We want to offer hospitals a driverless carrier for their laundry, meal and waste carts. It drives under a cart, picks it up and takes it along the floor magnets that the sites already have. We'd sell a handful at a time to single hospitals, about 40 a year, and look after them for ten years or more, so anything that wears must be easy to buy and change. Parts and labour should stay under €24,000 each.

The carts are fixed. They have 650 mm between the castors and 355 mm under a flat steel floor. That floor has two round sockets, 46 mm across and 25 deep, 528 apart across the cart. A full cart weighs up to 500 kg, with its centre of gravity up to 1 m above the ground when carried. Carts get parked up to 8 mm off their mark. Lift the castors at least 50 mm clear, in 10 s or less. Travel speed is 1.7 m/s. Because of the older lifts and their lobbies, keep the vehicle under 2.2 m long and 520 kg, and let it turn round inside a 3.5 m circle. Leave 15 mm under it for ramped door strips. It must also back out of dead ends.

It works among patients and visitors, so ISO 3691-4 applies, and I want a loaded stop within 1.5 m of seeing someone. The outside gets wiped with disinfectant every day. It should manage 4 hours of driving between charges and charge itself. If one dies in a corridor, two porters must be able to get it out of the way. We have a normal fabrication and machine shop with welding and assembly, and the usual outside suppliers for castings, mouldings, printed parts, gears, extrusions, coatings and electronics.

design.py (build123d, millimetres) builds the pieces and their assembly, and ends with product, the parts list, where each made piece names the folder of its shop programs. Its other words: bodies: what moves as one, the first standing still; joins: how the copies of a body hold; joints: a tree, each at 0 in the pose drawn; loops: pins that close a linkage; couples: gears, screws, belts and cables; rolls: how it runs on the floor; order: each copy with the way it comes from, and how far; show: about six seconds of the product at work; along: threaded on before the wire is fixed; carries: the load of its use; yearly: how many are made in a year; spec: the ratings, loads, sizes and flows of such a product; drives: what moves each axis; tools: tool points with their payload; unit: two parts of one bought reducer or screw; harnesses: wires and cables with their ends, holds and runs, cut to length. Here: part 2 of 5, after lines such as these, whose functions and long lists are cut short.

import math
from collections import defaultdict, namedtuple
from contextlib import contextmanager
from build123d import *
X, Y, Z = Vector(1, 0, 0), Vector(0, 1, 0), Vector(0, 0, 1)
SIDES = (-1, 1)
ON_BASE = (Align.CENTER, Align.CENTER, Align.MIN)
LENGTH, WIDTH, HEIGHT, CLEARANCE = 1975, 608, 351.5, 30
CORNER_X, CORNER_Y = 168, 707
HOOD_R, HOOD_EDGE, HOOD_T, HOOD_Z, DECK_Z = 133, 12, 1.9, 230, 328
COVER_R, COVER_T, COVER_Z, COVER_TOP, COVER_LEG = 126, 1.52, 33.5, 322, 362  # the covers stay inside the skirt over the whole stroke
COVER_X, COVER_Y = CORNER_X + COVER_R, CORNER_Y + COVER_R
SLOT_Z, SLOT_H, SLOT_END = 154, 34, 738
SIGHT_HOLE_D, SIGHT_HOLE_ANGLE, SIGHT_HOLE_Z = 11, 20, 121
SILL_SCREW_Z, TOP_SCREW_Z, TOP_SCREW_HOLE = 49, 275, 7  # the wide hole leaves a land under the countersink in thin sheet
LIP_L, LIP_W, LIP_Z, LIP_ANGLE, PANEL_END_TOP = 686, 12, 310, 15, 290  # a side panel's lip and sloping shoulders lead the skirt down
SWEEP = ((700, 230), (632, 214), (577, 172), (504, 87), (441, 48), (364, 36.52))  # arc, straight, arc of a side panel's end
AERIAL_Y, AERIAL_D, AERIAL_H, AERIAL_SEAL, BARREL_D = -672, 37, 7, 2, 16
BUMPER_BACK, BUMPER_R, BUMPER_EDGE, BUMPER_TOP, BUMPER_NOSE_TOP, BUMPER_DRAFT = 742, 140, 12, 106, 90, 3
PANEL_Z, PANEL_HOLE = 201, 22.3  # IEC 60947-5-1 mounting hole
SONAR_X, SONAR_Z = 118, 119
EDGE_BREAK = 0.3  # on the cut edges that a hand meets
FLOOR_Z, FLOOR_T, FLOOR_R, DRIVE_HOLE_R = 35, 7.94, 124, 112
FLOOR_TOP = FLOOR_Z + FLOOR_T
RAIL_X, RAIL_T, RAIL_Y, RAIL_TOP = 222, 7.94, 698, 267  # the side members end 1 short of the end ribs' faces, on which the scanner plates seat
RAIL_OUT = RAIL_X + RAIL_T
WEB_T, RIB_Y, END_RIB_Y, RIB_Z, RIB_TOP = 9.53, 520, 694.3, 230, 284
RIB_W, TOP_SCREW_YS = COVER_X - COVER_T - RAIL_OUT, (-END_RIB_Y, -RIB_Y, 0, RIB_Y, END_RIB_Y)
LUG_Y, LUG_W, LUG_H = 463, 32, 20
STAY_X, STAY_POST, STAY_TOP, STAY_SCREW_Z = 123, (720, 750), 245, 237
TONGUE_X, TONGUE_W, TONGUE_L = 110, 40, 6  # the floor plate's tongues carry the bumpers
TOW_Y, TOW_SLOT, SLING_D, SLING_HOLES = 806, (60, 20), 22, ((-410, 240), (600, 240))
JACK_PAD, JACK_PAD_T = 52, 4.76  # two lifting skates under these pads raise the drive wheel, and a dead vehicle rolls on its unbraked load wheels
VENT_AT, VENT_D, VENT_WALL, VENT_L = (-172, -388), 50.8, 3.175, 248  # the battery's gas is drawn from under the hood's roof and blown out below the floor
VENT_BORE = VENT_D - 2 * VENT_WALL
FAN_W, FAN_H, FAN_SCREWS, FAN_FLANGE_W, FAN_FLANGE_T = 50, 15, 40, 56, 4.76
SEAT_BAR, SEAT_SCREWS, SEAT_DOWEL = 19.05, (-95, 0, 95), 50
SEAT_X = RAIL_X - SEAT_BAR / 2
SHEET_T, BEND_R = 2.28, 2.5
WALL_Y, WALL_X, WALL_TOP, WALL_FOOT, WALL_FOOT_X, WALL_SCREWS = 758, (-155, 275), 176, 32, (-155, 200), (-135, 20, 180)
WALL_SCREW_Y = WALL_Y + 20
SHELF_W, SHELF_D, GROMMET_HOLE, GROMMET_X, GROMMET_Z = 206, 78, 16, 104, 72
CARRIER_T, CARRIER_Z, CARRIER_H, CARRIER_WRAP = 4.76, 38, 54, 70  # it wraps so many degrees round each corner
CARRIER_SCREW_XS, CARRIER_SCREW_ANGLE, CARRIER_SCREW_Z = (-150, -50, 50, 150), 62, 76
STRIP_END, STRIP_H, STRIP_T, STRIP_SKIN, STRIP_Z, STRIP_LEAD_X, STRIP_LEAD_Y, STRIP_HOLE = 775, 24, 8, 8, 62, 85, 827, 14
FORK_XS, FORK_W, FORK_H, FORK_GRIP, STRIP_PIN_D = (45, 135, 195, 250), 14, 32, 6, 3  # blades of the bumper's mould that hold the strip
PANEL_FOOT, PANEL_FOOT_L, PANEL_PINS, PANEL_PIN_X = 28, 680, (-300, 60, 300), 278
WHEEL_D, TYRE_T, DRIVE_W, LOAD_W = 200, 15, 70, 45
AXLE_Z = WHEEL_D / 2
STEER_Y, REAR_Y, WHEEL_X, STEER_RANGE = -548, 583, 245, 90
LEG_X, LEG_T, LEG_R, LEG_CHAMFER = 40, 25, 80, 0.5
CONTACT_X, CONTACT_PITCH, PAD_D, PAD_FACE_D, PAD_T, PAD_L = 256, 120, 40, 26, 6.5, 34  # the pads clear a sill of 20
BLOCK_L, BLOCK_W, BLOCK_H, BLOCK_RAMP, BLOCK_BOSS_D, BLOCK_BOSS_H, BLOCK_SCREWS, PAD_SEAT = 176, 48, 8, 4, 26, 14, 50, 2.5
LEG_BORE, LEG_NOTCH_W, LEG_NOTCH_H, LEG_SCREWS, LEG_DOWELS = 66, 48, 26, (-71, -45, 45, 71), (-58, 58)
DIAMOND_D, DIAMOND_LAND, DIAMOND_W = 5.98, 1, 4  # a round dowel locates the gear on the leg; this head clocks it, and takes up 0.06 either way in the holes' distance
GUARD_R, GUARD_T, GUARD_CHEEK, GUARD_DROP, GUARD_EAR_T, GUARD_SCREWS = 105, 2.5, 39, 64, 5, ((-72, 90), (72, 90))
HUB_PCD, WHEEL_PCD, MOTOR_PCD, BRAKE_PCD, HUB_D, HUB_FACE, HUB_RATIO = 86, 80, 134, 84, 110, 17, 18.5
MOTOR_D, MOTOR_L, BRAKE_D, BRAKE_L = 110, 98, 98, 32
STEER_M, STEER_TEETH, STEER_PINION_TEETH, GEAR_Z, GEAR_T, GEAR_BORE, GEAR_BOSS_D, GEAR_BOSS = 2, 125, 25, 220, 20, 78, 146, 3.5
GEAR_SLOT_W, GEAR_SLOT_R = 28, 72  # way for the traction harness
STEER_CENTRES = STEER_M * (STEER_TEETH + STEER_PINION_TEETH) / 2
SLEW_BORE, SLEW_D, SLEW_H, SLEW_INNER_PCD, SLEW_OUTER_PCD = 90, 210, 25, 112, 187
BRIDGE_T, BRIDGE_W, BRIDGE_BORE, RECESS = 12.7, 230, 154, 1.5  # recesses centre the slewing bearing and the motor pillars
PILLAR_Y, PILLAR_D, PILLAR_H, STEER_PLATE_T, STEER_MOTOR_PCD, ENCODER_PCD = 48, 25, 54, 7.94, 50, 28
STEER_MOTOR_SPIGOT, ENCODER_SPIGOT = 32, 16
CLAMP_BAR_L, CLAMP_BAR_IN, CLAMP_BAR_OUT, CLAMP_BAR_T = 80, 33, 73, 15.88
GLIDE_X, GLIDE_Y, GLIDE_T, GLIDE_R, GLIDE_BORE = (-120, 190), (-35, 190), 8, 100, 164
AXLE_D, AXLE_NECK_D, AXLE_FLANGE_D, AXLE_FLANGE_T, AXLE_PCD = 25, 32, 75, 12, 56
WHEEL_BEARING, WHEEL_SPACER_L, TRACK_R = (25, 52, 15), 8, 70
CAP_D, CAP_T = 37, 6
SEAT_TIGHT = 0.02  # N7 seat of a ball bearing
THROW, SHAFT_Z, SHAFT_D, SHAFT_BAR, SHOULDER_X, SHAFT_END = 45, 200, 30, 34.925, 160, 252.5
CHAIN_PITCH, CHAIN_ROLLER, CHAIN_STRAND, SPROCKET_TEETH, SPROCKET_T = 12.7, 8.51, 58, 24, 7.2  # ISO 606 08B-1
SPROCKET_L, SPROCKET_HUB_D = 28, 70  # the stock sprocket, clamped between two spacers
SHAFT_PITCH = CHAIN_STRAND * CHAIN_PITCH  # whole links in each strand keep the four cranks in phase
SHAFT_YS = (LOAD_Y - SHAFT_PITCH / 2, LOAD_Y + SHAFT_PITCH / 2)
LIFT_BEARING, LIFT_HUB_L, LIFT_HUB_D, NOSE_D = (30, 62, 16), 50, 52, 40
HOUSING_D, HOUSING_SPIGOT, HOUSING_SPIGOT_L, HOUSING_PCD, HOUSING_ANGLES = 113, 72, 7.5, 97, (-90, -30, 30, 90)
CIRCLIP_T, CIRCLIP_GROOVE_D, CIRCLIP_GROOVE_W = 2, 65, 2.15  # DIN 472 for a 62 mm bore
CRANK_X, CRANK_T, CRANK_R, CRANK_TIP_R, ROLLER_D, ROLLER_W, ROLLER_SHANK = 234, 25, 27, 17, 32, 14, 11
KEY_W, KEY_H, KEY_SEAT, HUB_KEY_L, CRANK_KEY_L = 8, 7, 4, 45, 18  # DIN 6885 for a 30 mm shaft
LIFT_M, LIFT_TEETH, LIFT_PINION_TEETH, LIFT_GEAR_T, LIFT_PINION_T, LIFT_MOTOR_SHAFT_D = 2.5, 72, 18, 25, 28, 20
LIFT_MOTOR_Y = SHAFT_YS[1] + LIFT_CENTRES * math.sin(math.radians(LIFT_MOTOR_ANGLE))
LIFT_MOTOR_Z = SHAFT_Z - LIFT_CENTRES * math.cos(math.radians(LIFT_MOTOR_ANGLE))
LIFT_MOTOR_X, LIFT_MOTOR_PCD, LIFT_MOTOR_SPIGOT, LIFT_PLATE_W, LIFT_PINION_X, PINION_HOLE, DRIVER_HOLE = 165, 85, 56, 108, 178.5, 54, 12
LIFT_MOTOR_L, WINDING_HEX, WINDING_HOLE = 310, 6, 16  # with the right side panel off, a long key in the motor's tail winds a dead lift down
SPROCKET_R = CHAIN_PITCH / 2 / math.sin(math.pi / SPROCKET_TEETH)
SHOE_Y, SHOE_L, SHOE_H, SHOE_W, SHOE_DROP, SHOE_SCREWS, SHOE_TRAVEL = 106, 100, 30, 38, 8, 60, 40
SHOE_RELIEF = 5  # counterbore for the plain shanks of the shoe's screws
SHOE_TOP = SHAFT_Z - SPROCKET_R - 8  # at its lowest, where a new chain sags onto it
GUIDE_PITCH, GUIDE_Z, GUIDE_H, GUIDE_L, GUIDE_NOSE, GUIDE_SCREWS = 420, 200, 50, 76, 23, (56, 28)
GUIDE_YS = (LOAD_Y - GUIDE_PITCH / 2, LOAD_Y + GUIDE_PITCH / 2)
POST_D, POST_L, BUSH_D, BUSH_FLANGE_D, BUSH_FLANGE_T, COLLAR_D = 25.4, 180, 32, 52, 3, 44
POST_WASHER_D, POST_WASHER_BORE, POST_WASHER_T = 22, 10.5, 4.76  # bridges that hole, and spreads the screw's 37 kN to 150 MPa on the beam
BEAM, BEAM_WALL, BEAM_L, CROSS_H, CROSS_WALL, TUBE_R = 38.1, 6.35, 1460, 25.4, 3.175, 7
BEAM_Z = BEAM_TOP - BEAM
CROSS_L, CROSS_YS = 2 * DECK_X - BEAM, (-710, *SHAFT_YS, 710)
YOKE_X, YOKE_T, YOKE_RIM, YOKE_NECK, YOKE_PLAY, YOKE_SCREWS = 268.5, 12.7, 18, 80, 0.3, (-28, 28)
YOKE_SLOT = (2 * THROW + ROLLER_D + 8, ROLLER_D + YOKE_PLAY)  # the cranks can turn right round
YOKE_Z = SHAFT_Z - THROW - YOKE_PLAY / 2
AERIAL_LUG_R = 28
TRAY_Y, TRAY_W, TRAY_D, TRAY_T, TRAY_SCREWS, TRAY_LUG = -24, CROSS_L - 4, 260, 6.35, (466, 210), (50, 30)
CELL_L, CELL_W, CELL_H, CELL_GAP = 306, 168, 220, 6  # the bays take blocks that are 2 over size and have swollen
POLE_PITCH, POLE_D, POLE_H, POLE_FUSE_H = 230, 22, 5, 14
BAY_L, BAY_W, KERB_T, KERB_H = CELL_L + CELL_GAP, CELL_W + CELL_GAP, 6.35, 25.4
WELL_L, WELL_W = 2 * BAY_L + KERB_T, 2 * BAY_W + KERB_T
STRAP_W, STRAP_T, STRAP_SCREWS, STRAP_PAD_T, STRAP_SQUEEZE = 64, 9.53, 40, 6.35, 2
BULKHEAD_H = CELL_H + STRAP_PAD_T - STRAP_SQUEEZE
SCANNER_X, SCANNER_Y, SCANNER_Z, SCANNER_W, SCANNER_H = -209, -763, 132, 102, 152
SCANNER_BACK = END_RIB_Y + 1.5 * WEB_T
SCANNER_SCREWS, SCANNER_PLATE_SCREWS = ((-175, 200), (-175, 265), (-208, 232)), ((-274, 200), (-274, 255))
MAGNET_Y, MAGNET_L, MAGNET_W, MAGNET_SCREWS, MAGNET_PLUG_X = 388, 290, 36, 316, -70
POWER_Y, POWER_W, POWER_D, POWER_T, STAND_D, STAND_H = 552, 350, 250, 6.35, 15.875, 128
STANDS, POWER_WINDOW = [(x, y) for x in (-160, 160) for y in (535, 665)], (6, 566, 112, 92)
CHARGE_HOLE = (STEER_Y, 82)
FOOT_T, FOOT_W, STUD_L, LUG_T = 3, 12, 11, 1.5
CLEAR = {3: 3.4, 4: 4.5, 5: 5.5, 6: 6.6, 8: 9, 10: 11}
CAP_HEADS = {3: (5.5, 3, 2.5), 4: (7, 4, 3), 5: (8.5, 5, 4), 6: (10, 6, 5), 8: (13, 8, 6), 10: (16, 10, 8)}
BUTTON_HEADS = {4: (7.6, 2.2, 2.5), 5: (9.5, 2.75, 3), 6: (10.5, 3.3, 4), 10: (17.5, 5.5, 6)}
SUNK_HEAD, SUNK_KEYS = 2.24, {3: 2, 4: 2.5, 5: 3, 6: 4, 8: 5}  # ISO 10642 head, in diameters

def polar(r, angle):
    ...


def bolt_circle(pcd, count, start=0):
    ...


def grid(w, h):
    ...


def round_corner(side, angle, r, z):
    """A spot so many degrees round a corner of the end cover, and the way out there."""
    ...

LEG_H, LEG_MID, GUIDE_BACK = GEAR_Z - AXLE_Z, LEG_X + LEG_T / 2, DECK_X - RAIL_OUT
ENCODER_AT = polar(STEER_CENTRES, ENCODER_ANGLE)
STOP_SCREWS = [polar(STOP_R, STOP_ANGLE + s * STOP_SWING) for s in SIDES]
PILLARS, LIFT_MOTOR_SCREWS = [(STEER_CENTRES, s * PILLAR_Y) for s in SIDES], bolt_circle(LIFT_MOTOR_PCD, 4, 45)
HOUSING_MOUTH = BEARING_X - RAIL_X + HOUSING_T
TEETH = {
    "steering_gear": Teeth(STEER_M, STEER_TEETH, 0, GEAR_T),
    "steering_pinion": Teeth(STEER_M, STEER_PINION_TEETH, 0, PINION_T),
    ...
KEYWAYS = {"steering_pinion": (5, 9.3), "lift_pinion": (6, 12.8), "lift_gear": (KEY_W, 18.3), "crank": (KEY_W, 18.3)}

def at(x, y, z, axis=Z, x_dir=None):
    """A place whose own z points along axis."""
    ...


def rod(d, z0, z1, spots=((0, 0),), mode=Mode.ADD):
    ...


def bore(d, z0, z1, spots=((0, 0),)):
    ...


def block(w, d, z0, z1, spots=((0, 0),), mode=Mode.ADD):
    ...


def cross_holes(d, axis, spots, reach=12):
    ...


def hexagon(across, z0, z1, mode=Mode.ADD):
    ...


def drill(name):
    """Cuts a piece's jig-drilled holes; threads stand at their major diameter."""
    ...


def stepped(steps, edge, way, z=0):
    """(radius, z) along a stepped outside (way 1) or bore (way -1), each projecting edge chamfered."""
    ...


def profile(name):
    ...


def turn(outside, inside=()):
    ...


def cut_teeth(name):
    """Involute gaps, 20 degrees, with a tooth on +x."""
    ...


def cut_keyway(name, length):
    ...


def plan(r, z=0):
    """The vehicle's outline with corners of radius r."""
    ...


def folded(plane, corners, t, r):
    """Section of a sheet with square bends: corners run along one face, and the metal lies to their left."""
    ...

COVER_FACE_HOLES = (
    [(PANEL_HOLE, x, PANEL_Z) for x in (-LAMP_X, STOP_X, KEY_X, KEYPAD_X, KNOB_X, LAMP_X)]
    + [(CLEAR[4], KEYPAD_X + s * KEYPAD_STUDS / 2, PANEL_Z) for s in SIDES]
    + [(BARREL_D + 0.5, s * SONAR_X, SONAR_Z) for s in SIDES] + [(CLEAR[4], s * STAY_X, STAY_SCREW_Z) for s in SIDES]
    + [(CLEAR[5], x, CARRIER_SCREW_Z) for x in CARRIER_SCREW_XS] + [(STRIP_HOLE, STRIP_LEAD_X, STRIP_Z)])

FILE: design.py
COVER_CORNER_HOLES = [(SIGHT_HOLE_D, -1, SIGHT_HOLE_ANGLE, SIGHT_HOLE_Z)] + [(6, s, CARRIER_SCREW_ANGLE, CARRIER_SCREW_Z) for s in SIDES]
COVER_LEG_HOLES = [(7, LUG_Y, SILL_SCREW_Z), (TOP_SCREW_HOLE, RIB_Y, TOP_SCREW_Z), (TOP_SCREW_HOLE, END_RIB_Y, TOP_SCREW_Z), (WINDING_HOLE, LIFT_MOTOR_Y, LIFT_MOTOR_Z)]
TONGUE_NOTCH, TONGUES = TONGUE_W + 2, [(s * TONGUE_X, -COVER_R) for s in SIDES]
SLOT_ANGLE = math.degrees(math.acos((SLOT_END - CORNER_Y) / COVER_R) - SLOT_H / 2 / COVER_R)  # round the corner, to the centre of the slot's end


def nose_sector(angle):
    """All that lies ahead of the end cover's corner centres and so many degrees round its corners."""
    u, v = polar(2 * COVER_R, angle - 90)
    with BuildSketch() as sector:
        Polygon((-CORNER_X, 0), (-CORNER_X - u, v), (-CORNER_X - u, -2 * COVER_R), (CORNER_X + u, -2 * COVER_R), (CORNER_X + u, v), (CORNER_X, 0), align=None)
    return sector.sketch


def make_end_cover():
    """The origin lies on the floor, midway between the two corner centres."""
    with BuildPart() as cover:
        corners = [(-COVER_X, COVER_LEG), (-COVER_X, -COVER_R), (COVER_X, -COVER_R), (COVER_X, COVER_LEG)]
        extrude(folded(Plane.XY.offset(COVER_Z), corners, COVER_T, COVER_R - COVER_T), amount=COVER_TOP - COVER_Z)
        extrude(Pos(0, 0, SLOT_Z) * nose_sector(SLOT_ANGLE), amount=SLOT_H / 2, both=True, mode=Mode.SUBTRACT)
        for d, s, angle, z in COVER_CORNER_HOLES + [(SLOT_H, s, SLOT_ANGLE, SLOT_Z) for s in SIDES]:
            spot, out = round_corner(s, angle, COVER_R, z)
            with Locations(at(*spot, out, Z)):
                Cylinder(d / 2, 12, mode=Mode.SUBTRACT)
        for d, x, z in COVER_FACE_HOLES:
            cross_holes(d, Y, [(x, -COVER_R, z)])
        for d, y, z in COVER_LEG_HOLES:
            cross_holes(d, X, [(s * COVER_X, CORNER_Y - y, z) for s in SIDES])
        slot = cover.edges().filter_by_position(Axis.Z, SLOT_Z - SLOT_H / 2 - 1, SLOT_Z + SLOT_H / 2 + 1)
        chamfer(slot.filter_by(Axis.Z, reverse=True) + cover.edges().group_by(Axis.Z)[0].filter_by(lambda edge: edge.length > 2 * COVER_T), EDGE_BREAK)
        block(TONGUE_NOTCH, 12, 0, FLOOR_TOP + 0.5, TONGUES, Mode.SUBTRACT)
    return cover.part


def side_panel_face():
    with BuildSketch() as face:
        with BuildLine():
            Polyline((0, LIP_Z), (LIP_L / 2, LIP_Z), (LIP_L / 2, LIP_Z - 2), (CORNER_Y, PANEL_END_TOP), (CORNER_Y, HOOD_Z), SWEEP[0])
            ThreePointArc(*SWEEP[:3])
            Line(*SWEEP[2:4])
            ThreePointArc(*SWEEP[3:])
            Line(SWEEP[5], (0, SWEEP[5][1]))
            mirror(about=Plane.YZ)
        make_face()
    return face.sketch


def make_side_panel():
    with BuildPart() as panel:
        extrude(Plane.YZ * side_panel_face(), amount=COVER_T, dir=X)
        chamfer([edge for edge in panel.edges().group_by(Axis.X)[-1] if abs(edge.center().Y) > SWEEP[-1][0]], EDGE_BREAK)
        edge, fold = panel.faces().sort_by(Axis.Z)[-1], Axis((-COVER_T, 0, LIP_Z), -Y)
        revolve(edge, fold, LIP_ANGLE)
        extrude(edge.rotate(fold, LIP_ANGLE), amount=LIP_W)
        under = FLOOR_Z - COVER_T  # the foot hooks onto pins under the floor plate
        extrude(folded(Plane.XZ, [(-PANEL_FOOT, under), (COVER_T, under), (COVER_T, FLOOR_TOP)], COVER_T, COVER_T), amount=PANEL_FOOT_L / 2, both=True)
        chamfer(panel.edges().group_by(Axis.Z)[0].sort_by(Axis.X)[0], EDGE_BREAK)
        bore(CLEAR[6], under, FLOOR_Z, [(PANEL_PIN_X - COVER_X, y) for y in PANEL_PINS])
        drill("side_panel")
    return panel.part


def bumper_outline(inset=0, back=CORNER_Y - BUMPER_BACK):
    x, nose = WIDTH / 2 - inset, CORNER_Y - LENGTH / 2 + inset
    with BuildSketch() as outline:
        Polygon((-x, back), (BUMPER_DRAFT - x, nose), (x - BUMPER_DRAFT, nose), (x, back), align=None)
        fillet(outline.vertices().group_by(Axis.Y)[0], BUMPER_R - inset)
    return outline.sketch


def bumper_body():
    """The bumper before the body's nose is taken out of it; the origin is the end cover's."""
    back, nose = CORNER_Y - BUMPER_BACK, CORNER_Y - LENGTH / 2
    with BuildPart() as body:
        extrude(bumper_outline(), amount=2 * BUMPER_TOP)
        with BuildSketch(Plane.YZ):
            Polygon((nose - 1, CLEARANCE + BUMPER_DRAFT), (back, CLEARANCE), (back, BUMPER_TOP), (nose - 1, BUMPER_NOSE_TOP), align=None)
        extrude(amount=WIDTH, both=True, mode=Mode.INTERSECT)
        faces = body.faces().sort_by(Axis.Z)
        fillet([edge for face in (faces[0], faces[-1]) for edge in face.edges() if edge.center().Y < back - 1], BUMPER_EDGE)
    return body.part


def bumper_seat():
    """What the bumper leaves free: the end cover, the carrier and the floor plate's tongues."""
    with BuildPart() as seat:
        with BuildSketch(Plane.XZ):
            with Locations((0, CARRIER_Z + CARRIER_H / 2)):
                Rectangle(2 * COVER_X - 2, CARRIER_H + 6)
        extrude(amount=COVER_R + CARRIER_T, taper=1)
        extrude(Pos(0, CORNER_Y) * plan(COVER_R + CARRIER_T), amount=2 * BUMPER_TOP, mode=Mode.INTERSECT)
        extrude(Pos(0, CORNER_Y) * plan(COVER_R + 0.5), amount=2 * BUMPER_TOP, both=True)
        with BuildSketch(Plane.XZ.offset(COVER_R)):
            with Locations(*[(x, 0) for x, _ in TONGUES]):
                Rectangle(TONGUE_NOTCH, 2 * FLOOR_TOP)
        extrude(amount=CARRIER_T, taper=4)
    return seat.part


def strip_forks():
    """The core's blades, whose forked tips take the contact strip, and the two sockets for its ends"""
    back, tip, tail = CORNER_Y - BUMPER_BACK, CORNER_Y - LENGTH / 2 + STRIP_SKIN, CORNER_Y - STRIP_END - FORK_GRIP
    with BuildPart() as forks:
        with BuildSketch(Plane.ZX.offset(tip)):
            with Locations(*[(STRIP_Z, s * x) for s in SIDES for x in FORK_XS]):
                SlotOverall(FORK_H, FORK_W)
        extrude(amount=back - tip, taper=-1)
        extrude(bumper_outline(STRIP_SKIN + STRIP_T - FORK_GRIP), amount=BUMPER_TOP, mode=Mode.INTERSECT)
        with BuildSketch(Plane.ZX.offset(tail)):
            with Locations(*[(STRIP_Z, s * (WIDTH / 2 - STRIP_SKIN - STRIP_T / 2)) for s in SIDES]):
                RectangleRounded(FORK_H, FORK_W, 3)
        extrude(amount=back - tail, taper=-1)
    return forks.part


def strip_pins():
    """The cavity's pins, which keep the strip down in the forks of the nose"""
    with BuildPart() as pins:
        with Locations(*[at(s * x, CORNER_Y - LENGTH / 2, STRIP_Z, Y) for s in SIDES for x in FORK_XS[:-1]]):
            Cylinder(STRIP_PIN_D / 2, BUMPER_R / 2, align=ON_BASE)
        extrude(bumper_outline(STRIP_SKIN), amount=BUMPER_TOP, mode=Mode.SUBTRACT)
    return pins.part


def make_bumper():
    with BuildPart() as bumper:
        add(bumper_body())
        for hollow in (bumper_seat(), strip_forks(), strip_pins(), make_bumper_switch()):
            add(hollow, mode=Mode.SUBTRACT)
    return bumper.part


def make_bumper_carrier():
    """Backs the foam round both corners; the origin is the end cover's"""
    with BuildPart() as carrier:
        with BuildSketch(Plane.XY.offset(CARRIER_Z)):
            add(Pos(0, CORNER_Y) * plan(COVER_R + CARRIER_T))
            add(Pos(0, CORNER_Y) * plan(COVER_R), mode=Mode.SUBTRACT)
            add(nose_sector(CARRIER_WRAP), mode=Mode.INTERSECT)
        extrude(amount=CARRIER_H)
        block(TONGUE_NOTCH, 12, 0, FLOOR_TOP, TONGUES, Mode.SUBTRACT)
        cross_holes(STRIP_HOLE, Y, [(STRIP_LEAD_X, -COVER_R, STRIP_Z)])
        drill("bumper_carrier")
    return carrier.part


WALL_GROMMETS = [(-GROMMET_X, SONAR_Z), (GROMMET_X, SONAR_Z), (STRIP_LEAD_X, GROMMET_Z)]


def make_end_wall():
    """Matt wall behind the scanner slot; its shelf carries the node board."""
    high, bend = WALL_TOP - FLOOR_TOP, BEND_R + SHEET_T
    with BuildPart() as wall:
        block(WALL_X[1] - WALL_X[0], SHEET_T, bend, high - bend, [(sum(WALL_X) / 2, SHEET_T / 2)])
        extrude(folded(Plane.YZ.offset(WALL_FOOT_X[0]), [(-WALL_FOOT, 0), (SHEET_T, 0), (SHEET_T, high / 2)], SHEET_T, BEND_R), amount=WALL_FOOT_X[1] - WALL_FOOT_X[0])
        extrude(folded(Plane.YZ, [(SHELF_D, high), (0, high), (0, high / 2)], SHEET_T, BEND_R), amount=SHELF_W / 2, both=True)
        bore(CLEAR[5], 0, SHEET_T, [(x, WALL_Y - WALL_SCREW_Y) for x in WALL_SCREWS])
        cross_holes(GROMMET_HOLE, Y, [(x, 0, z - FLOOR_TOP) for x, z in WALL_GROMMETS])
        drill("end_wall")
    return wall.part


# Frame


def floor_outline():
    with BuildSketch() as outline:
        add(plan(FLOOR_R))
        with Locations(*grid(2 * TONGUE_X, 2 * (CORNER_Y + FLOOR_R))):
            RectangleRounded(TONGUE_W, 2 * TONGUE_L, 2)
        with Locations(*[(0, s * TOW_Y) for s in SIDES]):  # for a towing hook
            SlotOverall(*TOW_SLOT, mode=Mode.SUBTRACT)
        with Locations((0, STEER_Y)):
            Circle(DRIVE_HOLE_R, mode=Mode.SUBTRACT)
        with Locations(*[(s * COVER_X, REAR_Y) for s in SIDES]):
            RectangleRounded(2 * (COVER_X - WHEEL_X + 7), 176, 6, mode=Mode.SUBTRACT)
        with Locations((0, MAGNET_Y)):
            Rectangle(MAGNET_L + 2, MAGNET_W + 2, mode=Mode.SUBTRACT)
        with Locations(*[(CONTACT_X, STEER_Y + s * CONTACT_PITCH / 2) for s in SIDES]):
            Circle((BLOCK_BOSS_D + 1) / 2, mode=Mode.SUBTRACT)
        with Locations(VENT_AT):
            Circle(VENT_BORE / 2, mode=Mode.SUBTRACT)
    return outline.sketch


def make_floor_plate():
    with BuildPart() as floor:
        extrude(floor_outline(), amount=FLOOR_T)
        chamfer(floor.edges().group_by(Axis.Z)[0], EDGE_BREAK)
        drill("floor_plate")
    return floor.part


SHOE_HOLES = [(s * SHOE_SCREWS / 2, 12 - SHOE_H) for s in SIDES]


def side_member(side, name):
    """Its x and y are the vehicle's y and z."""
    with BuildPart() as member:
        with BuildSketch():
            with Locations((0, FLOOR_TOP)):
                Rectangle(2 * RAIL_Y, RAIL_TOP - FLOOR_TOP, align=(Align.CENTER, Align.MIN))
            with Locations(*[(y, RAIL_TOP) for y in SHAFT_YS]):  # saddles: each lift shaft drops in complete
                SlotCenterToCenter(2 * (RAIL_TOP - SHAFT_Z), HOUSING_SPIGOT, rotation=90, mode=Mode.SUBTRACT)
        extrude(amount=RAIL_T)
        bore(AXLE_NECK_D + 0.3, 0, RAIL_T, [(REAR_Y, AXLE_Z)])
        bore(CLEAR[8], 0, RAIL_T, [(y + u, GUIDE_Z + GUIDE_H / 2 + v) for y in GUIDE_YS for u, v in grid(*GUIDE_SCREWS)])
        bore(SLING_D, 0, RAIL_T, SLING_HOLES)
        if side < 0:  # ways to the lift motor's pinion and screws
            bore(PINION_HOLE, 0, RAIL_T, [(LIFT_MOTOR_Y, LIFT_MOTOR_Z)])
            bore(DRIVER_HOLE, 0, RAIL_T, [(LIFT_MOTOR_Y + u, LIFT_MOTOR_Z + v) for u, v in LIFT_MOTOR_SCREWS])
        else:
            bore(32, 0, RAIL_T, [CHARGE_HOLE])
            bore(WINDING_HOLE, 0, RAIL_T, [(LIFT_MOTOR_Y, LIFT_MOTOR_Z)])
            with BuildSketch():  # the chain shoe is raised in these slots as the chain wears
                with Locations(*[(SHOE_Y + u, SHOE_TOP + v + SHOE_TRAVEL / 2 - 2) for u, v in SHOE_HOLES]):
                    SlotCenterToCenter(SHOE_TRAVEL, 7, rotation=90)
            extrude(amount=RAIL_T, mode=Mode.SUBTRACT)
        drill(name)
    return member.part


def make_left_side_member():
    return side_member(-1, "left_side_member")


def make_right_side_member():
    return side_member(1, "right_side_member")


def upright(name, width, height, align=Align.CENTER):
    """A plain web, with its origin on its lower edge."""
    with BuildPart() as web:
        with BuildSketch():
            Rectangle(width, height, align=(align, Align.MIN))
        extrude(amount=WEB_T)
        drill(name)
    return web.part


def make_rib():
    return upright("rib", RIB_W, RIB_TOP - RIB_Z, Align.MIN)


def make_end_rib():
    return upright("end_rib", RIB_W, RIB_TOP - FLOOR_TOP, Align.MIN)


def make_middle_rib():
    return upright("middle_rib", RIB_W + COVER_T, RIB_TOP - FLOOR_TOP, Align.MIN)


def make_sill_lug():
    return upright("sill_lug", LUG_W, LUG_H)


def make_panel_stay():
    """Reaches over the scanner's plane and backs the control panel. Its x and y are the vehicle's y and z."""
    back, front, face = -STAY_POST[0], -STAY_POST[1], COVER_T - COVER_Y
    with BuildPart() as stay:
        with BuildSketch() as outline:
            Polygon((front, FLOOR_TOP), (back, FLOOR_TOP), (back, PANEL_Z), (face + 25, STAY_TOP), (face, STAY_TOP), (face, WALL_TOP), (front, WALL_TOP), align=None)
            fillet([v for v in outline.vertices() if v.X > face + 1 and v.Y > SLOT_Z], 5)
        extrude(amount=WEB_T)
        drill("panel_stay")
    return stay.part


def make_bulkhead():
    with BuildPart() as bulkhead:
        add(upright("bulkhead", WELL_W - 12, BULKHEAD_H))
        block(WELL_W + 2 * KERB_T, KERB_H, 0, WEB_T, [(0, KERB_H / 2)])
    return bulkhead.part


def make_jacking_pad():
    with BuildPart() as pad:
        with BuildSketch():
            RectangleRounded(JACK_PAD, JACK_PAD, 8)
        extrude(amount=JACK_PAD_T)
    return pad.part


def make_vent_pipe():
    with BuildPart() as pipe:
        rod(VENT_D, 0, VENT_L)
        bore(VENT_BORE, 0, VENT_L)
    return pipe.part


def make_fan_flange():
    with BuildPart() as flange:
        with BuildSketch():
            RectangleRounded(FAN_FLANGE_W, FAN_FLANGE_W, 5)
        extrude(amount=FAN_FLANGE_T)
        bore(VENT_BORE, 0, FAN_FLANGE_T)
        drill("fan_flange")
    return flange.part


def lift_motor_plate_outline():
    with BuildSketch() as outline:
        with Locations((0, FLOOR_TOP - LIFT_MOTOR_Z)):
            Rectangle(LIFT_PLATE_W, LIFT_MOTOR_Z - FLOOR_TOP + LIFT_PLATE_W / 2, align=(Align.CENTER, Align.MIN))
        fillet(outline.vertices().group_by(Axis.Y)[-1], 8)
    return outline.sketch


def make_lift_motor_plate():
    with BuildPart() as plate:
        extrude(lift_motor_plate_outline(), amount=WEB_T)
        bore(LIFT_MOTOR_SPIGOT, 0, WEB_T)
        chamfer(plate.faces().sort_by(Axis.Z)[-1].inner_wires()[0].edges(), 0.5)
        drill("lift_motor_plate")
    return plate.part


def bar(name, w, h, length, wall=0):
    """Sawn bar or box section along y."""
    with BuildPart() as stock:
        with BuildSketch(Plane.XZ):
            if wall:
                RectangleRounded(w, h, TUBE_R)
                RectangleRounded(w - 2 * wall, h - 2 * wall, TUBE_R - wall, mode=Mode.SUBTRACT)
            else:
                Rectangle(w, h)
        extrude(amount=length / 2, both=True)
        drill(name)
    return stock.part


def make_seat_bar():
    return bar("seat_bar", SEAT_BAR, SEAT_BAR, BRIDGE_W)


def make_battery_kerb():
    return bar("battery_kerb", KERB_T, KERB_H, WELL_L)


def make_battery_divider():
    return bar("battery_divider", KERB_T, KERB_H, BAY_W)


def make_battery_strap():
    with BuildPart() as strap:
        with BuildSketch():
            RectangleRounded(STRAP_W, WELL_L + WEB_T + 22, 5)
        extrude(amount=STRAP_T)
        drill("battery_strap")
    return strap.part


def make_battery_pad():
    with BuildPart() as pad:
        block(STRAP_W, WELL_L - 20, 0, STRAP_PAD_T)
    return pad.part


def make_scanner_plate():
    """Its x and y are the vehicle's x and z."""
    with BuildPart() as plate:
        with BuildSketch():
            with Locations((SCANNER_X - 14, 232)):
                RectangleRounded(SCANNER_W + 26, 96, 6)
        extrude(amount=WEB_T)
        bore(7, 0, WEB_T, SCANNER_SCREWS + SCANNER_PLATE_SCREWS)
    return plate.part


def make_power_plate():
    x, y, w, d = POWER_WINDOW
    with BuildPart() as plate:
        with BuildSketch():
            RectangleRounded(POWER_W, POWER_D, 6)
            with Locations((x, y - POWER_Y)):
                RectangleRounded(w, d, 12, mode=Mode.SUBTRACT)
            with Locations(*[(s * POWER_W / 2, -POWER_D / 2) for s in SIDES]):  # to pass the hubs on the rear lift shaft
                RectangleRounded(40, 32, 6, mode=Mode.SUBTRACT)
        extrude(amount=POWER_T)
        bore(CLEAR[6], 0, POWER_T, [(x, y - POWER_Y) for x, y in STANDS])
        drill("power_plate")
    return plate.part


def make_stand():
    with BuildPart() as stand:
        hexagon(STAND_D, 0, STAND_H)
        drill("stand")
    return stand.part


CONTACT_SPOTS = [(s * CONTACT_PITCH / 2, 0) for s in SIDES]


def make_contact_block():
    with BuildPart() as holder:
        block(BLOCK_L, BLOCK_W, 0, BLOCK_H)
        chamfer(holder.edges().group_by(Axis.Z)[0].filter_by(Axis.Y), BLOCK_RAMP)
        rod(BLOCK_BOSS_D, BLOCK_H, BLOCK_H + BLOCK_BOSS_H, CONTACT_SPOTS)  # insulates each contact from the floor plate
        bore(PAD_D + 0.4, 0, PAD_SEAT, CONTACT_SPOTS)
        bore(BARREL_D + 0.5, 0, BLOCK_H + BLOCK_BOSS_H, CONTACT_SPOTS)
        with Locations(*[at(s * BLOCK_SCREWS / 2, 0, 0, -Z) for s in SIDES]):
            CounterSinkHole(CLEAR[6] / 2, SUNK_HEAD * 3, counter_sink_angle=90)
    return holder.part


PAD_THREAD_L = 12
PAD_PROFILE = [(PAD_FACE_D / 2, 0), (PAD_D / 2, PAD_T - PAD_SEAT), (PAD_D / 2, PAD_T - 0.5), (PAD_D / 2 - 0.5, PAD_T),
               (BARREL_D / 2, PAD_T), (BARREL_D / 2, PAD_L - 1), (BARREL_D / 2 - 1, PAD_L)]


def make_contact_pad():
    """Pad and post are one piece. The cable lug is screwed onto the post's end, so no plastic lies in that joint"""
    with BuildPart() as pad:
        turn(PAD_PROFILE)
        drill("contact_pad")
    return pad.part


# Steering


BRIDGE_SCREWS, RING_SCREWS = [(s * SEAT_X, y) for s in SIDES for y in SEAT_SCREWS], bolt_circle(SLEW_OUTER_PCD, 6)


def bridge_outline():
    with BuildSketch() as outline:
        RectangleRounded(2 * RAIL_OUT, BRIDGE_W, 8)
        Circle(BRIDGE_BORE / 2, mode=Mode.SUBTRACT)
        with Locations(*RING_SCREWS, *BRIDGE_SCREWS, *PILLARS):
            Circle(CLEAR[8] / 2, mode=Mode.SUBTRACT)
    return outline.sketch


def make_bridge():
    with BuildPart() as bridge:
        extrude(bridge_outline(), amount=BRIDGE_T)
        bore(SLEW_D, 0, RECESS)
        bore(PILLAR_D, 0, RECESS, PILLARS)
        drill("bridge")
    return bridge.part


def make_glide_plate():
    """The harness's spiral slides on it, above the bridge's screw heads"""
    with BuildPart() as plate:
        with BuildSketch() as outline:
            with Locations((GLIDE_X[0], GLIDE_Y[0])):
                Rectangle(GLIDE_X[1] - GLIDE_X[0], GLIDE_Y[1] - GLIDE_Y[0], align=Align.MIN)
            fillet(outline.vertices().group_by(Axis.Y)[-1], GLIDE_R)
            Circle(GLIDE_BORE / 2, mode=Mode.SUBTRACT)
            fillet(outline.vertices().group_by(Axis.Y)[0], 6)
        extrude(amount=GLIDE_T)
        bore(15, 0, GLIDE_T, RING_SCREWS[:4] + PILLARS[1:])
        bore(20, 0, GLIDE_T, STOP_SCREWS[1:])
        drill("glide_plate")
    return plate.part


def make_clamp_bar():
    with BuildPart() as foot:
        with BuildSketch() as outline:
            Circle(CLAMP_BAR_OUT)
            with Locations((0, -CLAMP_BAR_IN)):
                Rectangle(CLAMP_BAR_L, CLAMP_BAR_OUT, align=(Align.CENTER, Align.MAX), mode=Mode.INTERSECT)
            fillet(outline.vertices(), 8)
        extrude(amount=CLAMP_BAR_T)
        drill("clamp_bar")
    return foot.part


def make_mudguard():
    """Turns with the drive wheel and leads its spray back down through the floor plate. The origin is the hub drive's"""
    with BuildPart() as guard:
        rod(2 * (GUARD_R + GUARD_T), -LEG_X, GUARD_CHEEK + GUARD_T)
        fillet(guard.edges().sort_by(Axis.Z)[-1], GUARD_T)
        with BuildSketch(Plane.XY.offset(-LEG_X)):
            for x, y in GUARD_SCREWS:
                SlotCenterPoint((x / 2, y / 2), (x, y), 16)
        extrude(amount=GUARD_EAR_T)
        bore(2 * GUARD_R, -LEG_X, GUARD_CHEEK)
        bore(CLEAR[5], -LEG_X, 0, GUARD_SCREWS)
        split(bisect_by=Plane.XZ.offset(GUARD_DROP), keep=Keep.BOTTOM)
    return guard.part


def steering_plate_outline():
    with BuildSketch() as outline:
        Polygon((116, -66), (184, -66), (184, 66), (140, 116), (96, 116), (96, 72), (116, 48), align=None)
        fillet(outline.vertices(), 8)
    return outline.sketch


def make_steering_plate():
    with BuildPart() as plate:
        extrude(steering_plate_outline(), amount=STEER_PLATE_T)
        bore(STEER_MOTOR_SPIGOT, 0, STEER_PLATE_T, [(STEER_CENTRES, 0)])
        bore(ENCODER_SPIGOT, 0, STEER_PLATE_T, [ENCODER_AT])
        bore(PILLAR_D, STEER_PLATE_T - RECESS, STEER_PLATE_T, PILLARS)
        drill("steering_plate")
    return plate.part


def leg_outline():
    with BuildSketch() as outline:
        Circle(LEG_R)
        Rectangle(2 * LEG_R, LEG_H, align=(Align.CENTER, Align.MIN))
        with Locations((0, LEG_H)):  # way for the motor's wires
            RectangleRounded(LEG_NOTCH_W, 2 * LEG_NOTCH_H, 12, mode=Mode.SUBTRACT)
    return outline.sketch

HUB_SCREWS, MOTOR_SCREWS, COUNTERBORE = bolt_circle(HUB_PCD, 6), bolt_circle(MOTOR_PCD, 4, 45), (14, 9)


def make_drive_leg():
    """The wheel gear lies on z = 0, the motor on the other face."""
    with BuildPart() as leg:
        extrude(leg_outline(), amount=LEG_T)
        bore(LEG_BORE, 0, LEG_T)
        chamfer(leg.edges().filter_by(Plane.XY), LEG_CHAMFER)
        bore(CLEAR[8], 0, LEG_T, HUB_SCREWS)
        bore(COUNTERBORE[0], LEG_T - COUNTERBORE[1], LEG_T, HUB_SCREWS)
        bore(6, 0, LEG_T, MOTOR_SCREWS)
        drill("drive_leg")
    return leg.part


def round_piece(name):
    with BuildPart() as piece:
        outside, inside = profile(name)
        turn(outside, inside)
        if name in KEYWAYS:
            cut_keyway(name, outside[-1][1])
        drill(name)
        if name in TEETH:
            cut_teeth(name)
    return piece.part


GEAR_SCREWS, GEAR_SCREW_SEAT = [(-LEG_MID, y) for y in LEG_SCREWS], GEAR_T - COUNTERBORE[1]


def gear_slot():
    with BuildSketch() as slot:
        with Locations((-GEAR_SLOT_R / 2, 0)):
            SlotOverall(GEAR_SLOT_R, GEAR_SLOT_W)
    return slot.sketch


def make_steering_gear():
    with BuildPart() as gear:
        add(round_piece("steering_gear"))
        bore(COUNTERBORE[0], GEAR_SCREW_SEAT, GEAR_T + GEAR_BOSS, GEAR_SCREWS)
        extrude(gear_slot(), amount=2 * GEAR_T, mode=Mode.SUBTRACT)
    return gear.part


def make_steering_pinion():
    return round_piece("steering_pinion")


def make_encoder_pinion():
    return round_piece("encoder_pinion")


def make_motor_pillar():
    return round_piece("motor_pillar")


# Load wheels


def make_stub_axle():
    return round_piece("stub_axle")


def make_wheel_spacer():
    return round_piece("wheel_spacer")


CAP_PROFILE = stepped([(CAP_D, CAP_T)], 0.5, 1), [(CLEAR[8] / 2, 0), (CLEAR[8] / 2, CAP_T - (SUNK_HEAD * 8 - CLEAR[8]) / 2), (SUNK_HEAD * 4, CAP_T)]


def make_end_cap():
    with BuildPart() as cap:
        turn(*CAP_PROFILE)
    return cap.part


# Lift and deck frame

KEY_SEATS = [(SHOULDER_X + LIFT_HUB_L / 2, HUB_KEY_L), (SHAFT_END - CRANK_KEY_L / 2 + KEY_W / 4, CRANK_KEY_L + KEY_W / 2)]  # middle and length


def make_lift_shaft():
    with BuildPart() as shaft:
        add(round_piece("lift_shaft"))
        with BuildSketch(Plane.YZ.offset(SHAFT_D / 2 - KEY_SEAT)):
            for middle, length in KEY_SEATS:
                with Locations((0, middle), (0, -middle)):
                    SlotOverall(length, KEY_W, rotation=90)
        extrude(amount=KEY_H, mode=Mode.SUBTRACT)
    return shaft.part


def make_bearing_housing():
    with BuildPart() as housing:
        add(round_piece("bearing_housing"))
        bore(CIRCLIP_GROOVE_D, HOUSING_MOUTH - CIRCLIP_GROOVE_W, HOUSING_MOUTH)
    return housing.part


def make_floating_housing():
    return round_piece("floating_housing")


def make_shaft_sleeve():
    return round_piece("shaft_sleeve")


def make_crank_spacer():
    return round_piece("crank_spacer")


def make_sprocket_spacer():
    return round_piece("sprocket_spacer")


def make_lift_gear():
    return round_piece("lift_gear")


def make_lift_pinion():
    return round_piece("lift_pinion")


def crank_outline():
    flank = math.degrees(math.acos((CRANK_R - CRANK_TIP_R) / THROW))
    (a, b), (c, d) = polar(CRANK_R, flank), polar(CRANK_TIP_R, flank)
    with BuildSketch() as outline:
        with BuildLine():
            ThreePointArc((a, b), (-CRANK_R, 0), (a, -b))
            Line((a, -b), (THROW + c, -d))
            ThreePointArc((THROW + c, -d), (THROW + CRANK_TIP_R, 0), (THROW + c, d))
            Line((THROW + c, d), (a, b))
        make_face()
    return outline.sketch


def make_crank():
    with BuildPart() as crank:
        extrude(crank_outline(), amount=CRANK_T, dir=Z)
        bore(SHAFT_D, 0, CRANK_T)
        chamfer(crank.faces().sort_by(Axis.Z)[0].inner_wires()[0].edges(), 0.5)
        bore(CAP_D + 1, CRANK_T - CAP_T, CRANK_T)
        bore(12, 0, CRANK_T, [(THROW, 0)])  # plain shank and M12 x 1.5 end of a KR32 cam roller
        cut_keyway("crank", CRANK_T)
    return crank.part


def shoe_outline():
    with BuildSketch() as outline:
        with BuildLine():
            ThreePointArc((SHOE_L / 2, -SHOE_DROP), (0, 0), (-SHOE_L / 2, -SHOE_DROP))
            Polyline((-SHOE_L / 2, -SHOE_DROP), (-SHOE_L / 2, -SHOE_H), (SHOE_L / 2, -SHOE_H), (SHOE_L / 2, -SHOE_DROP))
        make_face()
    return outline.sketch


def make_chain_shoe():
    """Takes up the lower strand, which is slack both in lifting and in lowering"""
    with BuildPart() as shoe:
        extrude(shoe_outline(), amount=SHOE_W, dir=Z)
        bore(6, 0, SHOE_W, SHOE_HOLES)
        bore(CLEAR[6], SHOE_W - SHOE_RELIEF, SHOE_W, SHOE_HOLES)
    return shoe.part


def yoke_outline():
    with BuildSketch() as outline:
        SlotOverall(YOKE_SLOT[0] + 2 * YOKE_RIM, YOKE_SLOT[1] + 2 * YOKE_RIM)
        Rectangle(YOKE_NECK, BEAM_Z - YOKE_Z, align=(Align.CENTER, Align.MIN))
        fillet([outline.vertices().sort_by_distance((s * YOKE_NECK / 2, ROLLER_D))[0] for s in SIDES], 6)
    return outline.sketch


def make_yoke():
    with BuildPart() as yoke:
        with BuildSketch():
            add(yoke_outline())
            SlotOverall(*YOKE_SLOT, mode=Mode.SUBTRACT)
        extrude(amount=YOKE_T)
        drill("yoke")
    return yoke.part


def guide_outline():
    with BuildSketch() as outline:
        with Locations((-GUIDE_BACK, 0)):
            Rectangle(GUIDE_BACK + GUIDE_NOSE, GUIDE_L, align=(Align.MIN, Align.CENTER))
        fillet(outline.vertices().group_by(Axis.X)[-1], 16)
    return outline.sketch


def make_guide_block():
    with BuildPart() as guide:
        extrude(guide_outline(), amount=GUIDE_H)
        bore(BUSH_D, 0, GUIDE_H)
        chamfer(guide.faces().sort_by(Axis.Z)[-1].inner_wires()[0].edges(), 0.5)
        drill("guide_block")
    return guide.part


def make_guide_bush():
    return round_piece("guide_bush")


def make_guide_post():
    with BuildPart() as post:
        turn(stepped([(POST_D, POST_L)], 1, 1))
        drill("guide_post")
    return post.part


def make_post_washer():
    with BuildPart() as washer:
        rod(POST_WASHER_D, 0, POST_WASHER_T)
        bore(POST_WASHER_BORE, 0, POST_WASHER_T)
    return washer.part


def make_stop_collar():
    with BuildPart() as collar:
        rod(COLLAR_D, 0, WEB_T)
        bore(CLEAR[10], 0, WEB_T)
    return collar.part


def make_left_deck_beam():
    return bar("left_deck_beam", BEAM, BEAM, BEAM_L, BEAM_WALL)


def make_right_deck_beam():
    return bar("right_deck_beam", BEAM, BEAM, BEAM_L, BEAM_WALL)


def make_cross_member():
    return bar("cross_member", BEAM, CROSS_H, CROSS_L, CROSS_WALL)


def make_aerial_lug():
    """The aerial stays on the deck frame, so the hood lifts off with no lead on it."""
    with BuildPart() as lug:
        with BuildSketch() as outline:
            with Locations((0, AERIAL_LUG_R)):
                Rectangle(2 * AERIAL_LUG_R, AERIAL_LUG_R + AERIAL_Y - CROSS_YS[0] - BEAM / 2, align=(Align.CENTER, Align.MAX))
            fillet(outline.vertices().group_by(Axis.Y)[-1], 20)
        extrude(amount=WEB_T)
        bore(BARREL_D + 2, 0, WEB_T)
    return lug.part


TRAY_HOLES = [(x, TRAY_Y + y) for x, y in grid(*TRAY_SCREWS)]


def make_tray_lug():
    with BuildPart() as lug:
        block(*TRAY_LUG, 0, WEB_T, [(TRAY_LUG[0] / 2 - 11, 0)])
        drill("tray_lug")
    return lug.part


def make_reader_tray():
    """With the hood and this tray off, the battery blocks lift out through the deck frame."""
    with BuildPart() as tray:
        with BuildSketch():
            with Locations((0, TRAY_Y)):
                RectangleRounded(TRAY_W, TRAY_D, 6)
        extrude(amount=TRAY_T)
        bore(CLEAR[6], 0, TRAY_T, TRAY_HOLES)
        drill("reader_tray")
    return tray.part


# Bought parts, to their catalogue sizes


def make_screw(standard, d, length):
    with BuildPart() as screw:
        tip = [(0.4 * d, -length), (d / 2, 0.1 * d - length)]
        if standard == "ISO4762":
            head, top, key = CAP_HEADS[d]
            turn(tip + [(d / 2, 0), (head / 2, 0), (head / 2, 0.9 * top), (0.45 * head, top)])
        elif standard == "ISO7380":
            head, top, key = BUTTON_HEADS[d]
            turn(tip + [(d / 2, 0), (head / 2, 0), (head / 2, 0.15 * top), (0.42 * head, 0.55 * top), (0.25 * head, top)])
        elif standard == "ISO10642":
            top, key = 0, SUNK_KEYS[d]
            turn(tip + [(d / 2, (1 - SUNK_HEAD) * d / 2), (SUNK_HEAD * d / 2, 0)])
        else:
            top, key = 0, d / 2
            turn(tip + [(d / 2, 0)])
        hexagon(key, top - 0.4 * d, top, Mode.SUBTRACT)
    return screw.part


def make_nut(d, across, height):
    with BuildPart() as nut:
        hexagon(across, 0, height)
        bore(d, 0, height)
    return nut.part


def make_ring(inside, outside, width, edge=0.3):
    with BuildPart() as ring:
        turn(stepped([(outside, width)], edge, 1), [(inside / 2, 0), (inside / 2, width)])
    return ring.part


def make_race(size, outer):
    d, outside, width = size
    wall = 0.16 * (outside - d)
    return make_ring(outside - 2 * wall, outside, width) if outer else make_sealed_inner(d, d + 2 * wall, outside - 2 * wall - 0.1, width)


def make_sealed_inner(d, shoulder, seal, width):
    with BuildPart() as ring:
        rod(shoulder, 0, width)
        rod(seal, 1, width - 1)
        bore(d, 0, width)
    return ring.part


def make_circlip():
    eyes = [polar(26.5, s * 14) for s in SIDES]
    with BuildPart() as clip:
        rod(CIRCLIP_GROOVE_D, 0, CIRCLIP_T)
        bore(55, 0, CIRCLIP_T)
        block(CIRCLIP_GROOVE_D, 10, 0, CIRCLIP_T, [(CIRCLIP_GROOVE_D / 2, 0)], Mode.SUBTRACT)
        rod(6, 0, CIRCLIP_T, eyes)
        bore(2.5, 0, CIRCLIP_T, eyes)
    return clip.part


def make_aerial_seal():
    with BuildPart() as seal:
        Torus((AERIAL_D + AERIAL_SEAL) / 2, AERIAL_SEAL / 2)
    return seal.part


def make_diamond_pin():
    """The head's two lands face along x."""
    with BuildPart() as pin:
        turn([(2.5, 0), (3, 0.5), (3, 10), (DIAMOND_D / 2, 10), (DIAMOND_D / 2, 18.5), (DIAMOND_D / 2 - 0.6, 20)])
        with BuildSketch(Plane.XY.offset(10)):
            with PolarLocations(0, 2):
                Polygon((-3, DIAMOND_LAND / 2), (0, DIAMOND_W / 2), (3, DIAMOND_LAND / 2), (3, 4), (-3, 4), align=None)
        extrude(amount=10, mode=Mode.SUBTRACT)
    return pin.part


def make_key(length, square_end=False):
    with BuildPart() as key:
        with BuildSketch():
            SlotOverall(length, KEY_W)
            if square_end:
                Rectangle(length / 2, KEY_W, align=(Align.MIN, Align.CENTER))
        extrude(amount=KEY_H)
    return key.part


def make_sprocket_key():
    with BuildPart() as key:
        block(SPROCKET_L - 0.2, KEY_W, 0, KEY_H)
    return key.part


def make_tyre(width):
    with BuildPart() as tyre:
        rod(WHEEL_D, 0, width)
        fillet(tyre.edges().filter_by(GeomType.CIRCLE), 4)
        bore(WHEEL_D - 2 * TYRE_T, 0, width)
    return tyre.part


def make_load_wheel():
    _, seat, width = WHEEL_BEARING
    with BuildPart() as wheel:
        rod(WHEEL_D - 2 * TYRE_T, 0, LOAD_W)
        for z0, z1, rim in ((0, 12, 126), (LOAD_W - 20, LOAD_W, 150)):
            bore(rim, z0, z1)
        rod(72, 0, LOAD_W)
        bore(seat - 6, 0, LOAD_W)
        bore(seat - SEAT_TIGHT, 0, 1 + width)
        bore(seat - SEAT_TIGHT, 1 + width + WHEEL_SPACER_L, LOAD_W)
    return wheel.part


# The hub drive's parts share one origin: the wheel's middle, with z away from the leg.


def make_drive_wheel():
    with BuildPart() as wheel:
        rod(WHEEL_D - 2 * TYRE_T, -DRIVE_W / 2, DRIVE_W / 2)
        bore(148, -DRIVE_W / 2, HUB_FACE - 6)
        bore(HUB_D + 0.1, 0, HUB_FACE)
        bore(148, HUB_FACE + 9, DRIVE_W / 2)
        bore(50, 0, DRIVE_W / 2)
        bore(CLEAR[8], 0, DRIVE_W / 2, bolt_circle(WHEEL_PCD, 6))
    return wheel.part


def make_wheel_gear_case():
    with BuildPart() as case:
        rod(LEG_BORE - 0.04, -LEG_X - 8, -LEG_X)
        rod(104, -LEG_X, -24)
        rod(84, -24, 2)
        bore(22, -LEG_X - 8, 2)
        bore(8, -LEG_X, -26, HUB_SCREWS)
    return case.part


def make_wheel_gear_hub():
    with BuildPart() as hub:
        rod(HUB_D, -23.9, HUB_FACE)
        bore(84.1, -24, 2.1)
        bore(8, HUB_FACE - 13, HUB_FACE, bolt_circle(WHEEL_PCD, 6))
    return hub.part


def make_wheel_gear_sun():
    with BuildPart() as sun:
        rod(21.9, -LEG_X - 6, 2)
        bore(14, -LEG_X - 6, -20)
        block(9, 5, -LEG_X - 6, -20, [(4.5, 0)], Mode.SUBTRACT)
    return sun.part


MOTOR_FACE = -LEG_X - LEG_T
MOTOR_TAIL = MOTOR_FACE - MOTOR_L
TERMINAL_BOX = (MOTOR_FACE - 58, MOTOR_FACE - 22)


def make_traction_motor():
    with BuildPart() as motor:
        rod(LEG_BORE - 0.04, MOTOR_FACE, MOTOR_FACE + 5)
        rod(MOTOR_PCD + 14, MOTOR_FACE - 8, MOTOR_FACE)
        rod(MOTOR_D, MOTOR_TAIL, MOTOR_FACE)
        block(44, 66, *TERMINAL_BOX, [(0, MOTOR_D / 2 + 27)])  # terminal box
        bore(61, MOTOR_TAIL + 12, MOTOR_FACE - 12)
        bore(17.06, MOTOR_TAIL, MOTOR_FACE + 5)
        bore(CLEAR[6], MOTOR_FACE - 8, MOTOR_FACE, MOTOR_SCREWS)
        bore(5, MOTOR_TAIL, MOTOR_TAIL + 10, bolt_circle(BRAKE_PCD, 3, 30))
    return motor.part


def make_traction_rotor():
    with BuildPart() as rotor:
        rod(60, MOTOR_TAIL + 12.1, MOTOR_FACE - 12.1)
        rod(17, MOTOR_TAIL, -LEG_X - 6)
        rod(14, -LEG_X - 6, -21)
        block(9, 5, -LEG_X - 6, -21, [(4.5, 0)])
        hexagon(14, MOTOR_TAIL - 12, MOTOR_TAIL)
    return rotor.part


RELEASE_L, RELEASE_ANGLE = 92, 25


def make_brake():
    with BuildPart() as brake:
        rod(BRAKE_D, MOTOR_TAIL - BRAKE_L, MOTOR_TAIL)
        chamfer(brake.edges().sort_by(Axis.Z)[0], 2)
        pivots = Plane.XY.offset(MOTOR_TAIL - 12).rotated((0, 0, RELEASE_ANGLE))
        with BuildSketch(pivots):  # stirrup and handle of the hand release, which springs back
            Circle(BRAKE_D / 2 + 5)
            SlotCenterPoint((RELEASE_L / 2, 0), (RELEASE_L, 0), 10)
            Circle(BRAKE_D / 2 + 2, mode=Mode.SUBTRACT)
            split(bisect_by=Plane.YZ.offset(-6))
        extrude(amount=5, both=True)
        with Locations(pivots.location * Rot(90, 0, 0)):
            Cylinder(3, BRAKE_D + 12)
        bore(72, MOTOR_TAIL - 8, MOTOR_TAIL)
        bore(26, MOTOR_TAIL - 16, MOTOR_TAIL)
        bore(CLEAR[5], MOTOR_TAIL - BRAKE_L, MOTOR_TAIL, bolt_circle(BRAKE_PCD, 3, 30))
        bore(9.5, MOTOR_TAIL - BRAKE_L, MOTOR_TAIL - 22, bolt_circle(BRAKE_PCD, 3, 30))
    return brake.part


def make_brake_disc():
    with BuildPart() as disc:
        rod(70, MOTOR_TAIL - 7.9, MOTOR_TAIL - 0.1)
        hexagon(14, MOTOR_TAIL - 8, MOTOR_TAIL, Mode.SUBTRACT)
    return disc.part


def make_slewing_inner():
    with BuildPart() as ring:
        rod(148, 0, SLEW_H - 2)
        rod(156, 9, 16)
        bore(SLEW_BORE, 0, SLEW_H)
        bore(CLEAR[8], 0, SLEW_H, bolt_circle(SLEW_INNER_PCD, 12))
        bore(COUNTERBORE[0], 14, SLEW_H, bolt_circle(SLEW_INNER_PCD, 12))
    return ring.part


def make_slewing_outer():
    with BuildPart() as ring:
        rod(SLEW_D - 0.05, 2, SLEW_H)
        chamfer(ring.edges().filter_by(GeomType.CIRCLE), 0.5)
        bore(148.1, 0, SLEW_H)
        bore(156.1, 8.95, 16.05)
        bore(8, 0, SLEW_H, bolt_circle(SLEW_OUTER_PCD, 12))
    return ring.part


def make_flange_unit(stages, spigot, shaft, thread, spots):
    """A gearmotor or encoder that hangs from its face at z = 0; stages are (diameter, length) from there on."""
    with BuildPart() as case:
        turn([(r, -z) for r, z in reversed(stepped(stages, 1, 1))])
        rod(spigot - 0.03, 0, 3)
        chamfer(case.edges().sort_by(Axis.Z)[-1], 0.5)
        bore(shaft + 0.06, -20, 3)
        bore(thread, -2 * thread, 0, spots)
    return case.part


def make_lift_motor():
    with BuildPart() as motor:
        add(make_flange_unit([(100, 120), (90, 150), (80, LIFT_MOTOR_L - 270)], LIFT_MOTOR_SPIGOT, LIFT_MOTOR_SHAFT_D, 8, LIFT_MOTOR_SCREWS))
        bore(WINDING_HOLE, -LIFT_MOTOR_L, 3 - LIFT_MOTOR_L)
        hexagon(WINDING_HEX, -LIFT_MOTOR_L, 12 - LIFT_MOTOR_L, Mode.SUBTRACT)
    return motor.part


def make_output_shaft(d, length, keyway=None):
    """The shaft of a gearmotor with its key, or of an encoder with its flat."""
    with BuildPart() as shaft:
        rod(d, -19.9, length)
        chamfer(shaft.edges().sort_by(Axis.Z)[-1], 0.5)
        if keyway:
            width, depth = KEYWAYS[keyway]
            block(depth - 0.3, width, length - 32, length - 2, [((depth - 0.3) / 2, 0)])
        else:
            block(d, 2, length - 14, length, [(0, d / 2)], Mode.SUBTRACT)
    return shaft.part


def make_sprocket():
    with BuildPart() as sprocket:
        rod(2 * SPROCKET_R + 5, SPROCKET_L - SPROCKET_T, SPROCKET_L)
        bore(CHAIN_ROLLER + 0.2, 0, SPROCKET_L, bolt_circle(2 * SPROCKET_R, SPROCKET_TEETH))
        bore(CHAIN_ROLLER + 2.4, 0, SPROCKET_L, bolt_circle(2 * SPROCKET_R + 4, SPROCKET_TEETH))
        rod(SPROCKET_HUB_D, 0, SPROCKET_L)
        bore(SHAFT_D, 0, SPROCKET_L)
        cut_keyway("lift_gear", SPROCKET_L)
    return sprocket.part


def make_chain():
    """Round the front sprocket at the origin and the rear one on +y; the link plates are drawn as two bands"""
    seats = bolt_circle(2 * SPROCKET_R, SPROCKET_TEETH)
    rollers = [(x, y + SHAFT_PITCH * (y > 0)) for x, y in seats if abs(y) > 1]
    rollers += [(s * SPROCKET_R, k * CHAIN_PITCH) for s in SIDES for k in range(CHAIN_STRAND + 1)]
    with BuildPart() as chain:
        with BuildSketch(Plane.XY.offset(3.9), Plane.XY.offset(-7.1)):
            with Locations((0, SHAFT_PITCH / 2)):
                SlotCenterToCenter(SHAFT_PITCH, 2 * SPROCKET_R + 11.8, rotation=90)
                SlotCenterToCenter(SHAFT_PITCH, 2 * SPROCKET_R - 11.8, rotation=90, mode=Mode.SUBTRACT)
        extrude(amount=3.2)
        rod(CHAIN_ROLLER, -3.9, 3.9, rollers)
    return chain.part


def make_roller_stud():
    with BuildPart() as stud:
        rod(12, -CRANK_T, 0)
        rod(21, 0, ROLLER_W + 1.2)
        rod(24, 3, ROLLER_W - 1)
        hexagon(6, ROLLER_W - 3, ROLLER_W + 2, Mode.SUBTRACT)
    return stud.part


def make_roller():
    with BuildPart() as roller:
        rod(ROLLER_D, 0.6, ROLLER_W + 0.6)
        chamfer(roller.edges().filter_by(GeomType.CIRCLE), 0.6)
        bore(21.1, 0, ROLLER_W + 2)
        bore(24.1, 2.95, ROLLER_W - 0.95)
    return roller.part


SENSOR_L = 32


def make_barrel_sensor():
    """M12 x 1 barrel with its sensing face on z = 0."""
    with BuildPart() as sensor:
        rod(12, 0, SENSOR_L - 3)
        rod(7, SENSOR_L - 3, SENSOR_L)
    return sensor.part


POLES = [(0, s * POLE_PITCH / 2) for s in SIDES]


def make_battery():
    with BuildPart() as battery:
        with BuildSketch():
            RectangleRounded(CELL_W, CELL_L, 8)
        extrude(amount=CELL_H)
        chamfer(battery.edges().group_by(Axis.Z)[-1], 2)
        block(44, 170, CELL_H - 1, CELL_H, mode=Mode.SUBTRACT)
        rod(26, CELL_H - 1, CELL_H, [(0, y) for y in (-60, 0, 60)])
        with BuildSketch(Plane.XY.offset(CELL_H)):  # two handles, folded flat
            RectangleRounded(108, 190, 20)
            RectangleRounded(92, 160, 12, mode=Mode.SUBTRACT)
            Rectangle(CELL_W, 30, mode=Mode.SUBTRACT)
        extrude(amount=6)
        rod(POLE_D, CELL_H, CELL_H + POLE_H, POLES)
        rod(8, CELL_H, CELL_H + POLE_H + STUD_L, POLES)
    return battery.part


def make_pole_fuse():
    with BuildPart() as fuse:
        hexagon(POLE_D + 2, 0, POLE_FUSE_H - POLE_H)
        rod(POLE_D, 0, POLE_FUSE_H)
        rod(8, POLE_FUSE_H, POLE_FUSE_H + STUD_L)
        bore(8, 0, STUD_L + 1)
    return fuse.part


def make_pole_boot():
    """Grips the pole's collar; the cable leaves along x."""
    high = POLE_H + STUD_L + 1.5
    with BuildPart() as boot:
        rod(POLE_D + 5, 0, high + 2)
        block(26, 19, 0, high + 2, [(13, 0)])
        fillet(boot.edges().group_by(Axis.Z)[-1], 1.5)
        bore(POLE_D - 0.4, 0, high)
        block(26, 15, 0, high, [(13, 0)], Mode.SUBTRACT)
    return boot.part


SCANNER_DEPTH = -SCANNER_Y - SCANNER_BACK
OPTICS_H, LINK_SOCKET = 40, (SCANNER_W / 2 + 6, 42, 100)


def make_scanner():
    with BuildPart() as scanner:
        with BuildSketch(Plane.XY.offset(OPTICS_H)):
            Circle(SCANNER_W / 2)
            Rectangle(SCANNER_W, SCANNER_DEPTH, align=(Align.CENTER, Align.MIN))
        extrude(amount=SCANNER_H - OPTICS_H)
        chamfer(scanner.edges().group_by(Axis.Z)[-1], 3)
        with Locations(at(*LINK_SOCKET, -X)):
            Cylinder(4, 8, align=ON_BASE)
        cross_holes(6, Y, [(x - SCANNER_X, SCANNER_DEPTH, z - SCANNER_Z) for x, z in SCANNER_SCREWS], 18)
    return scanner.part
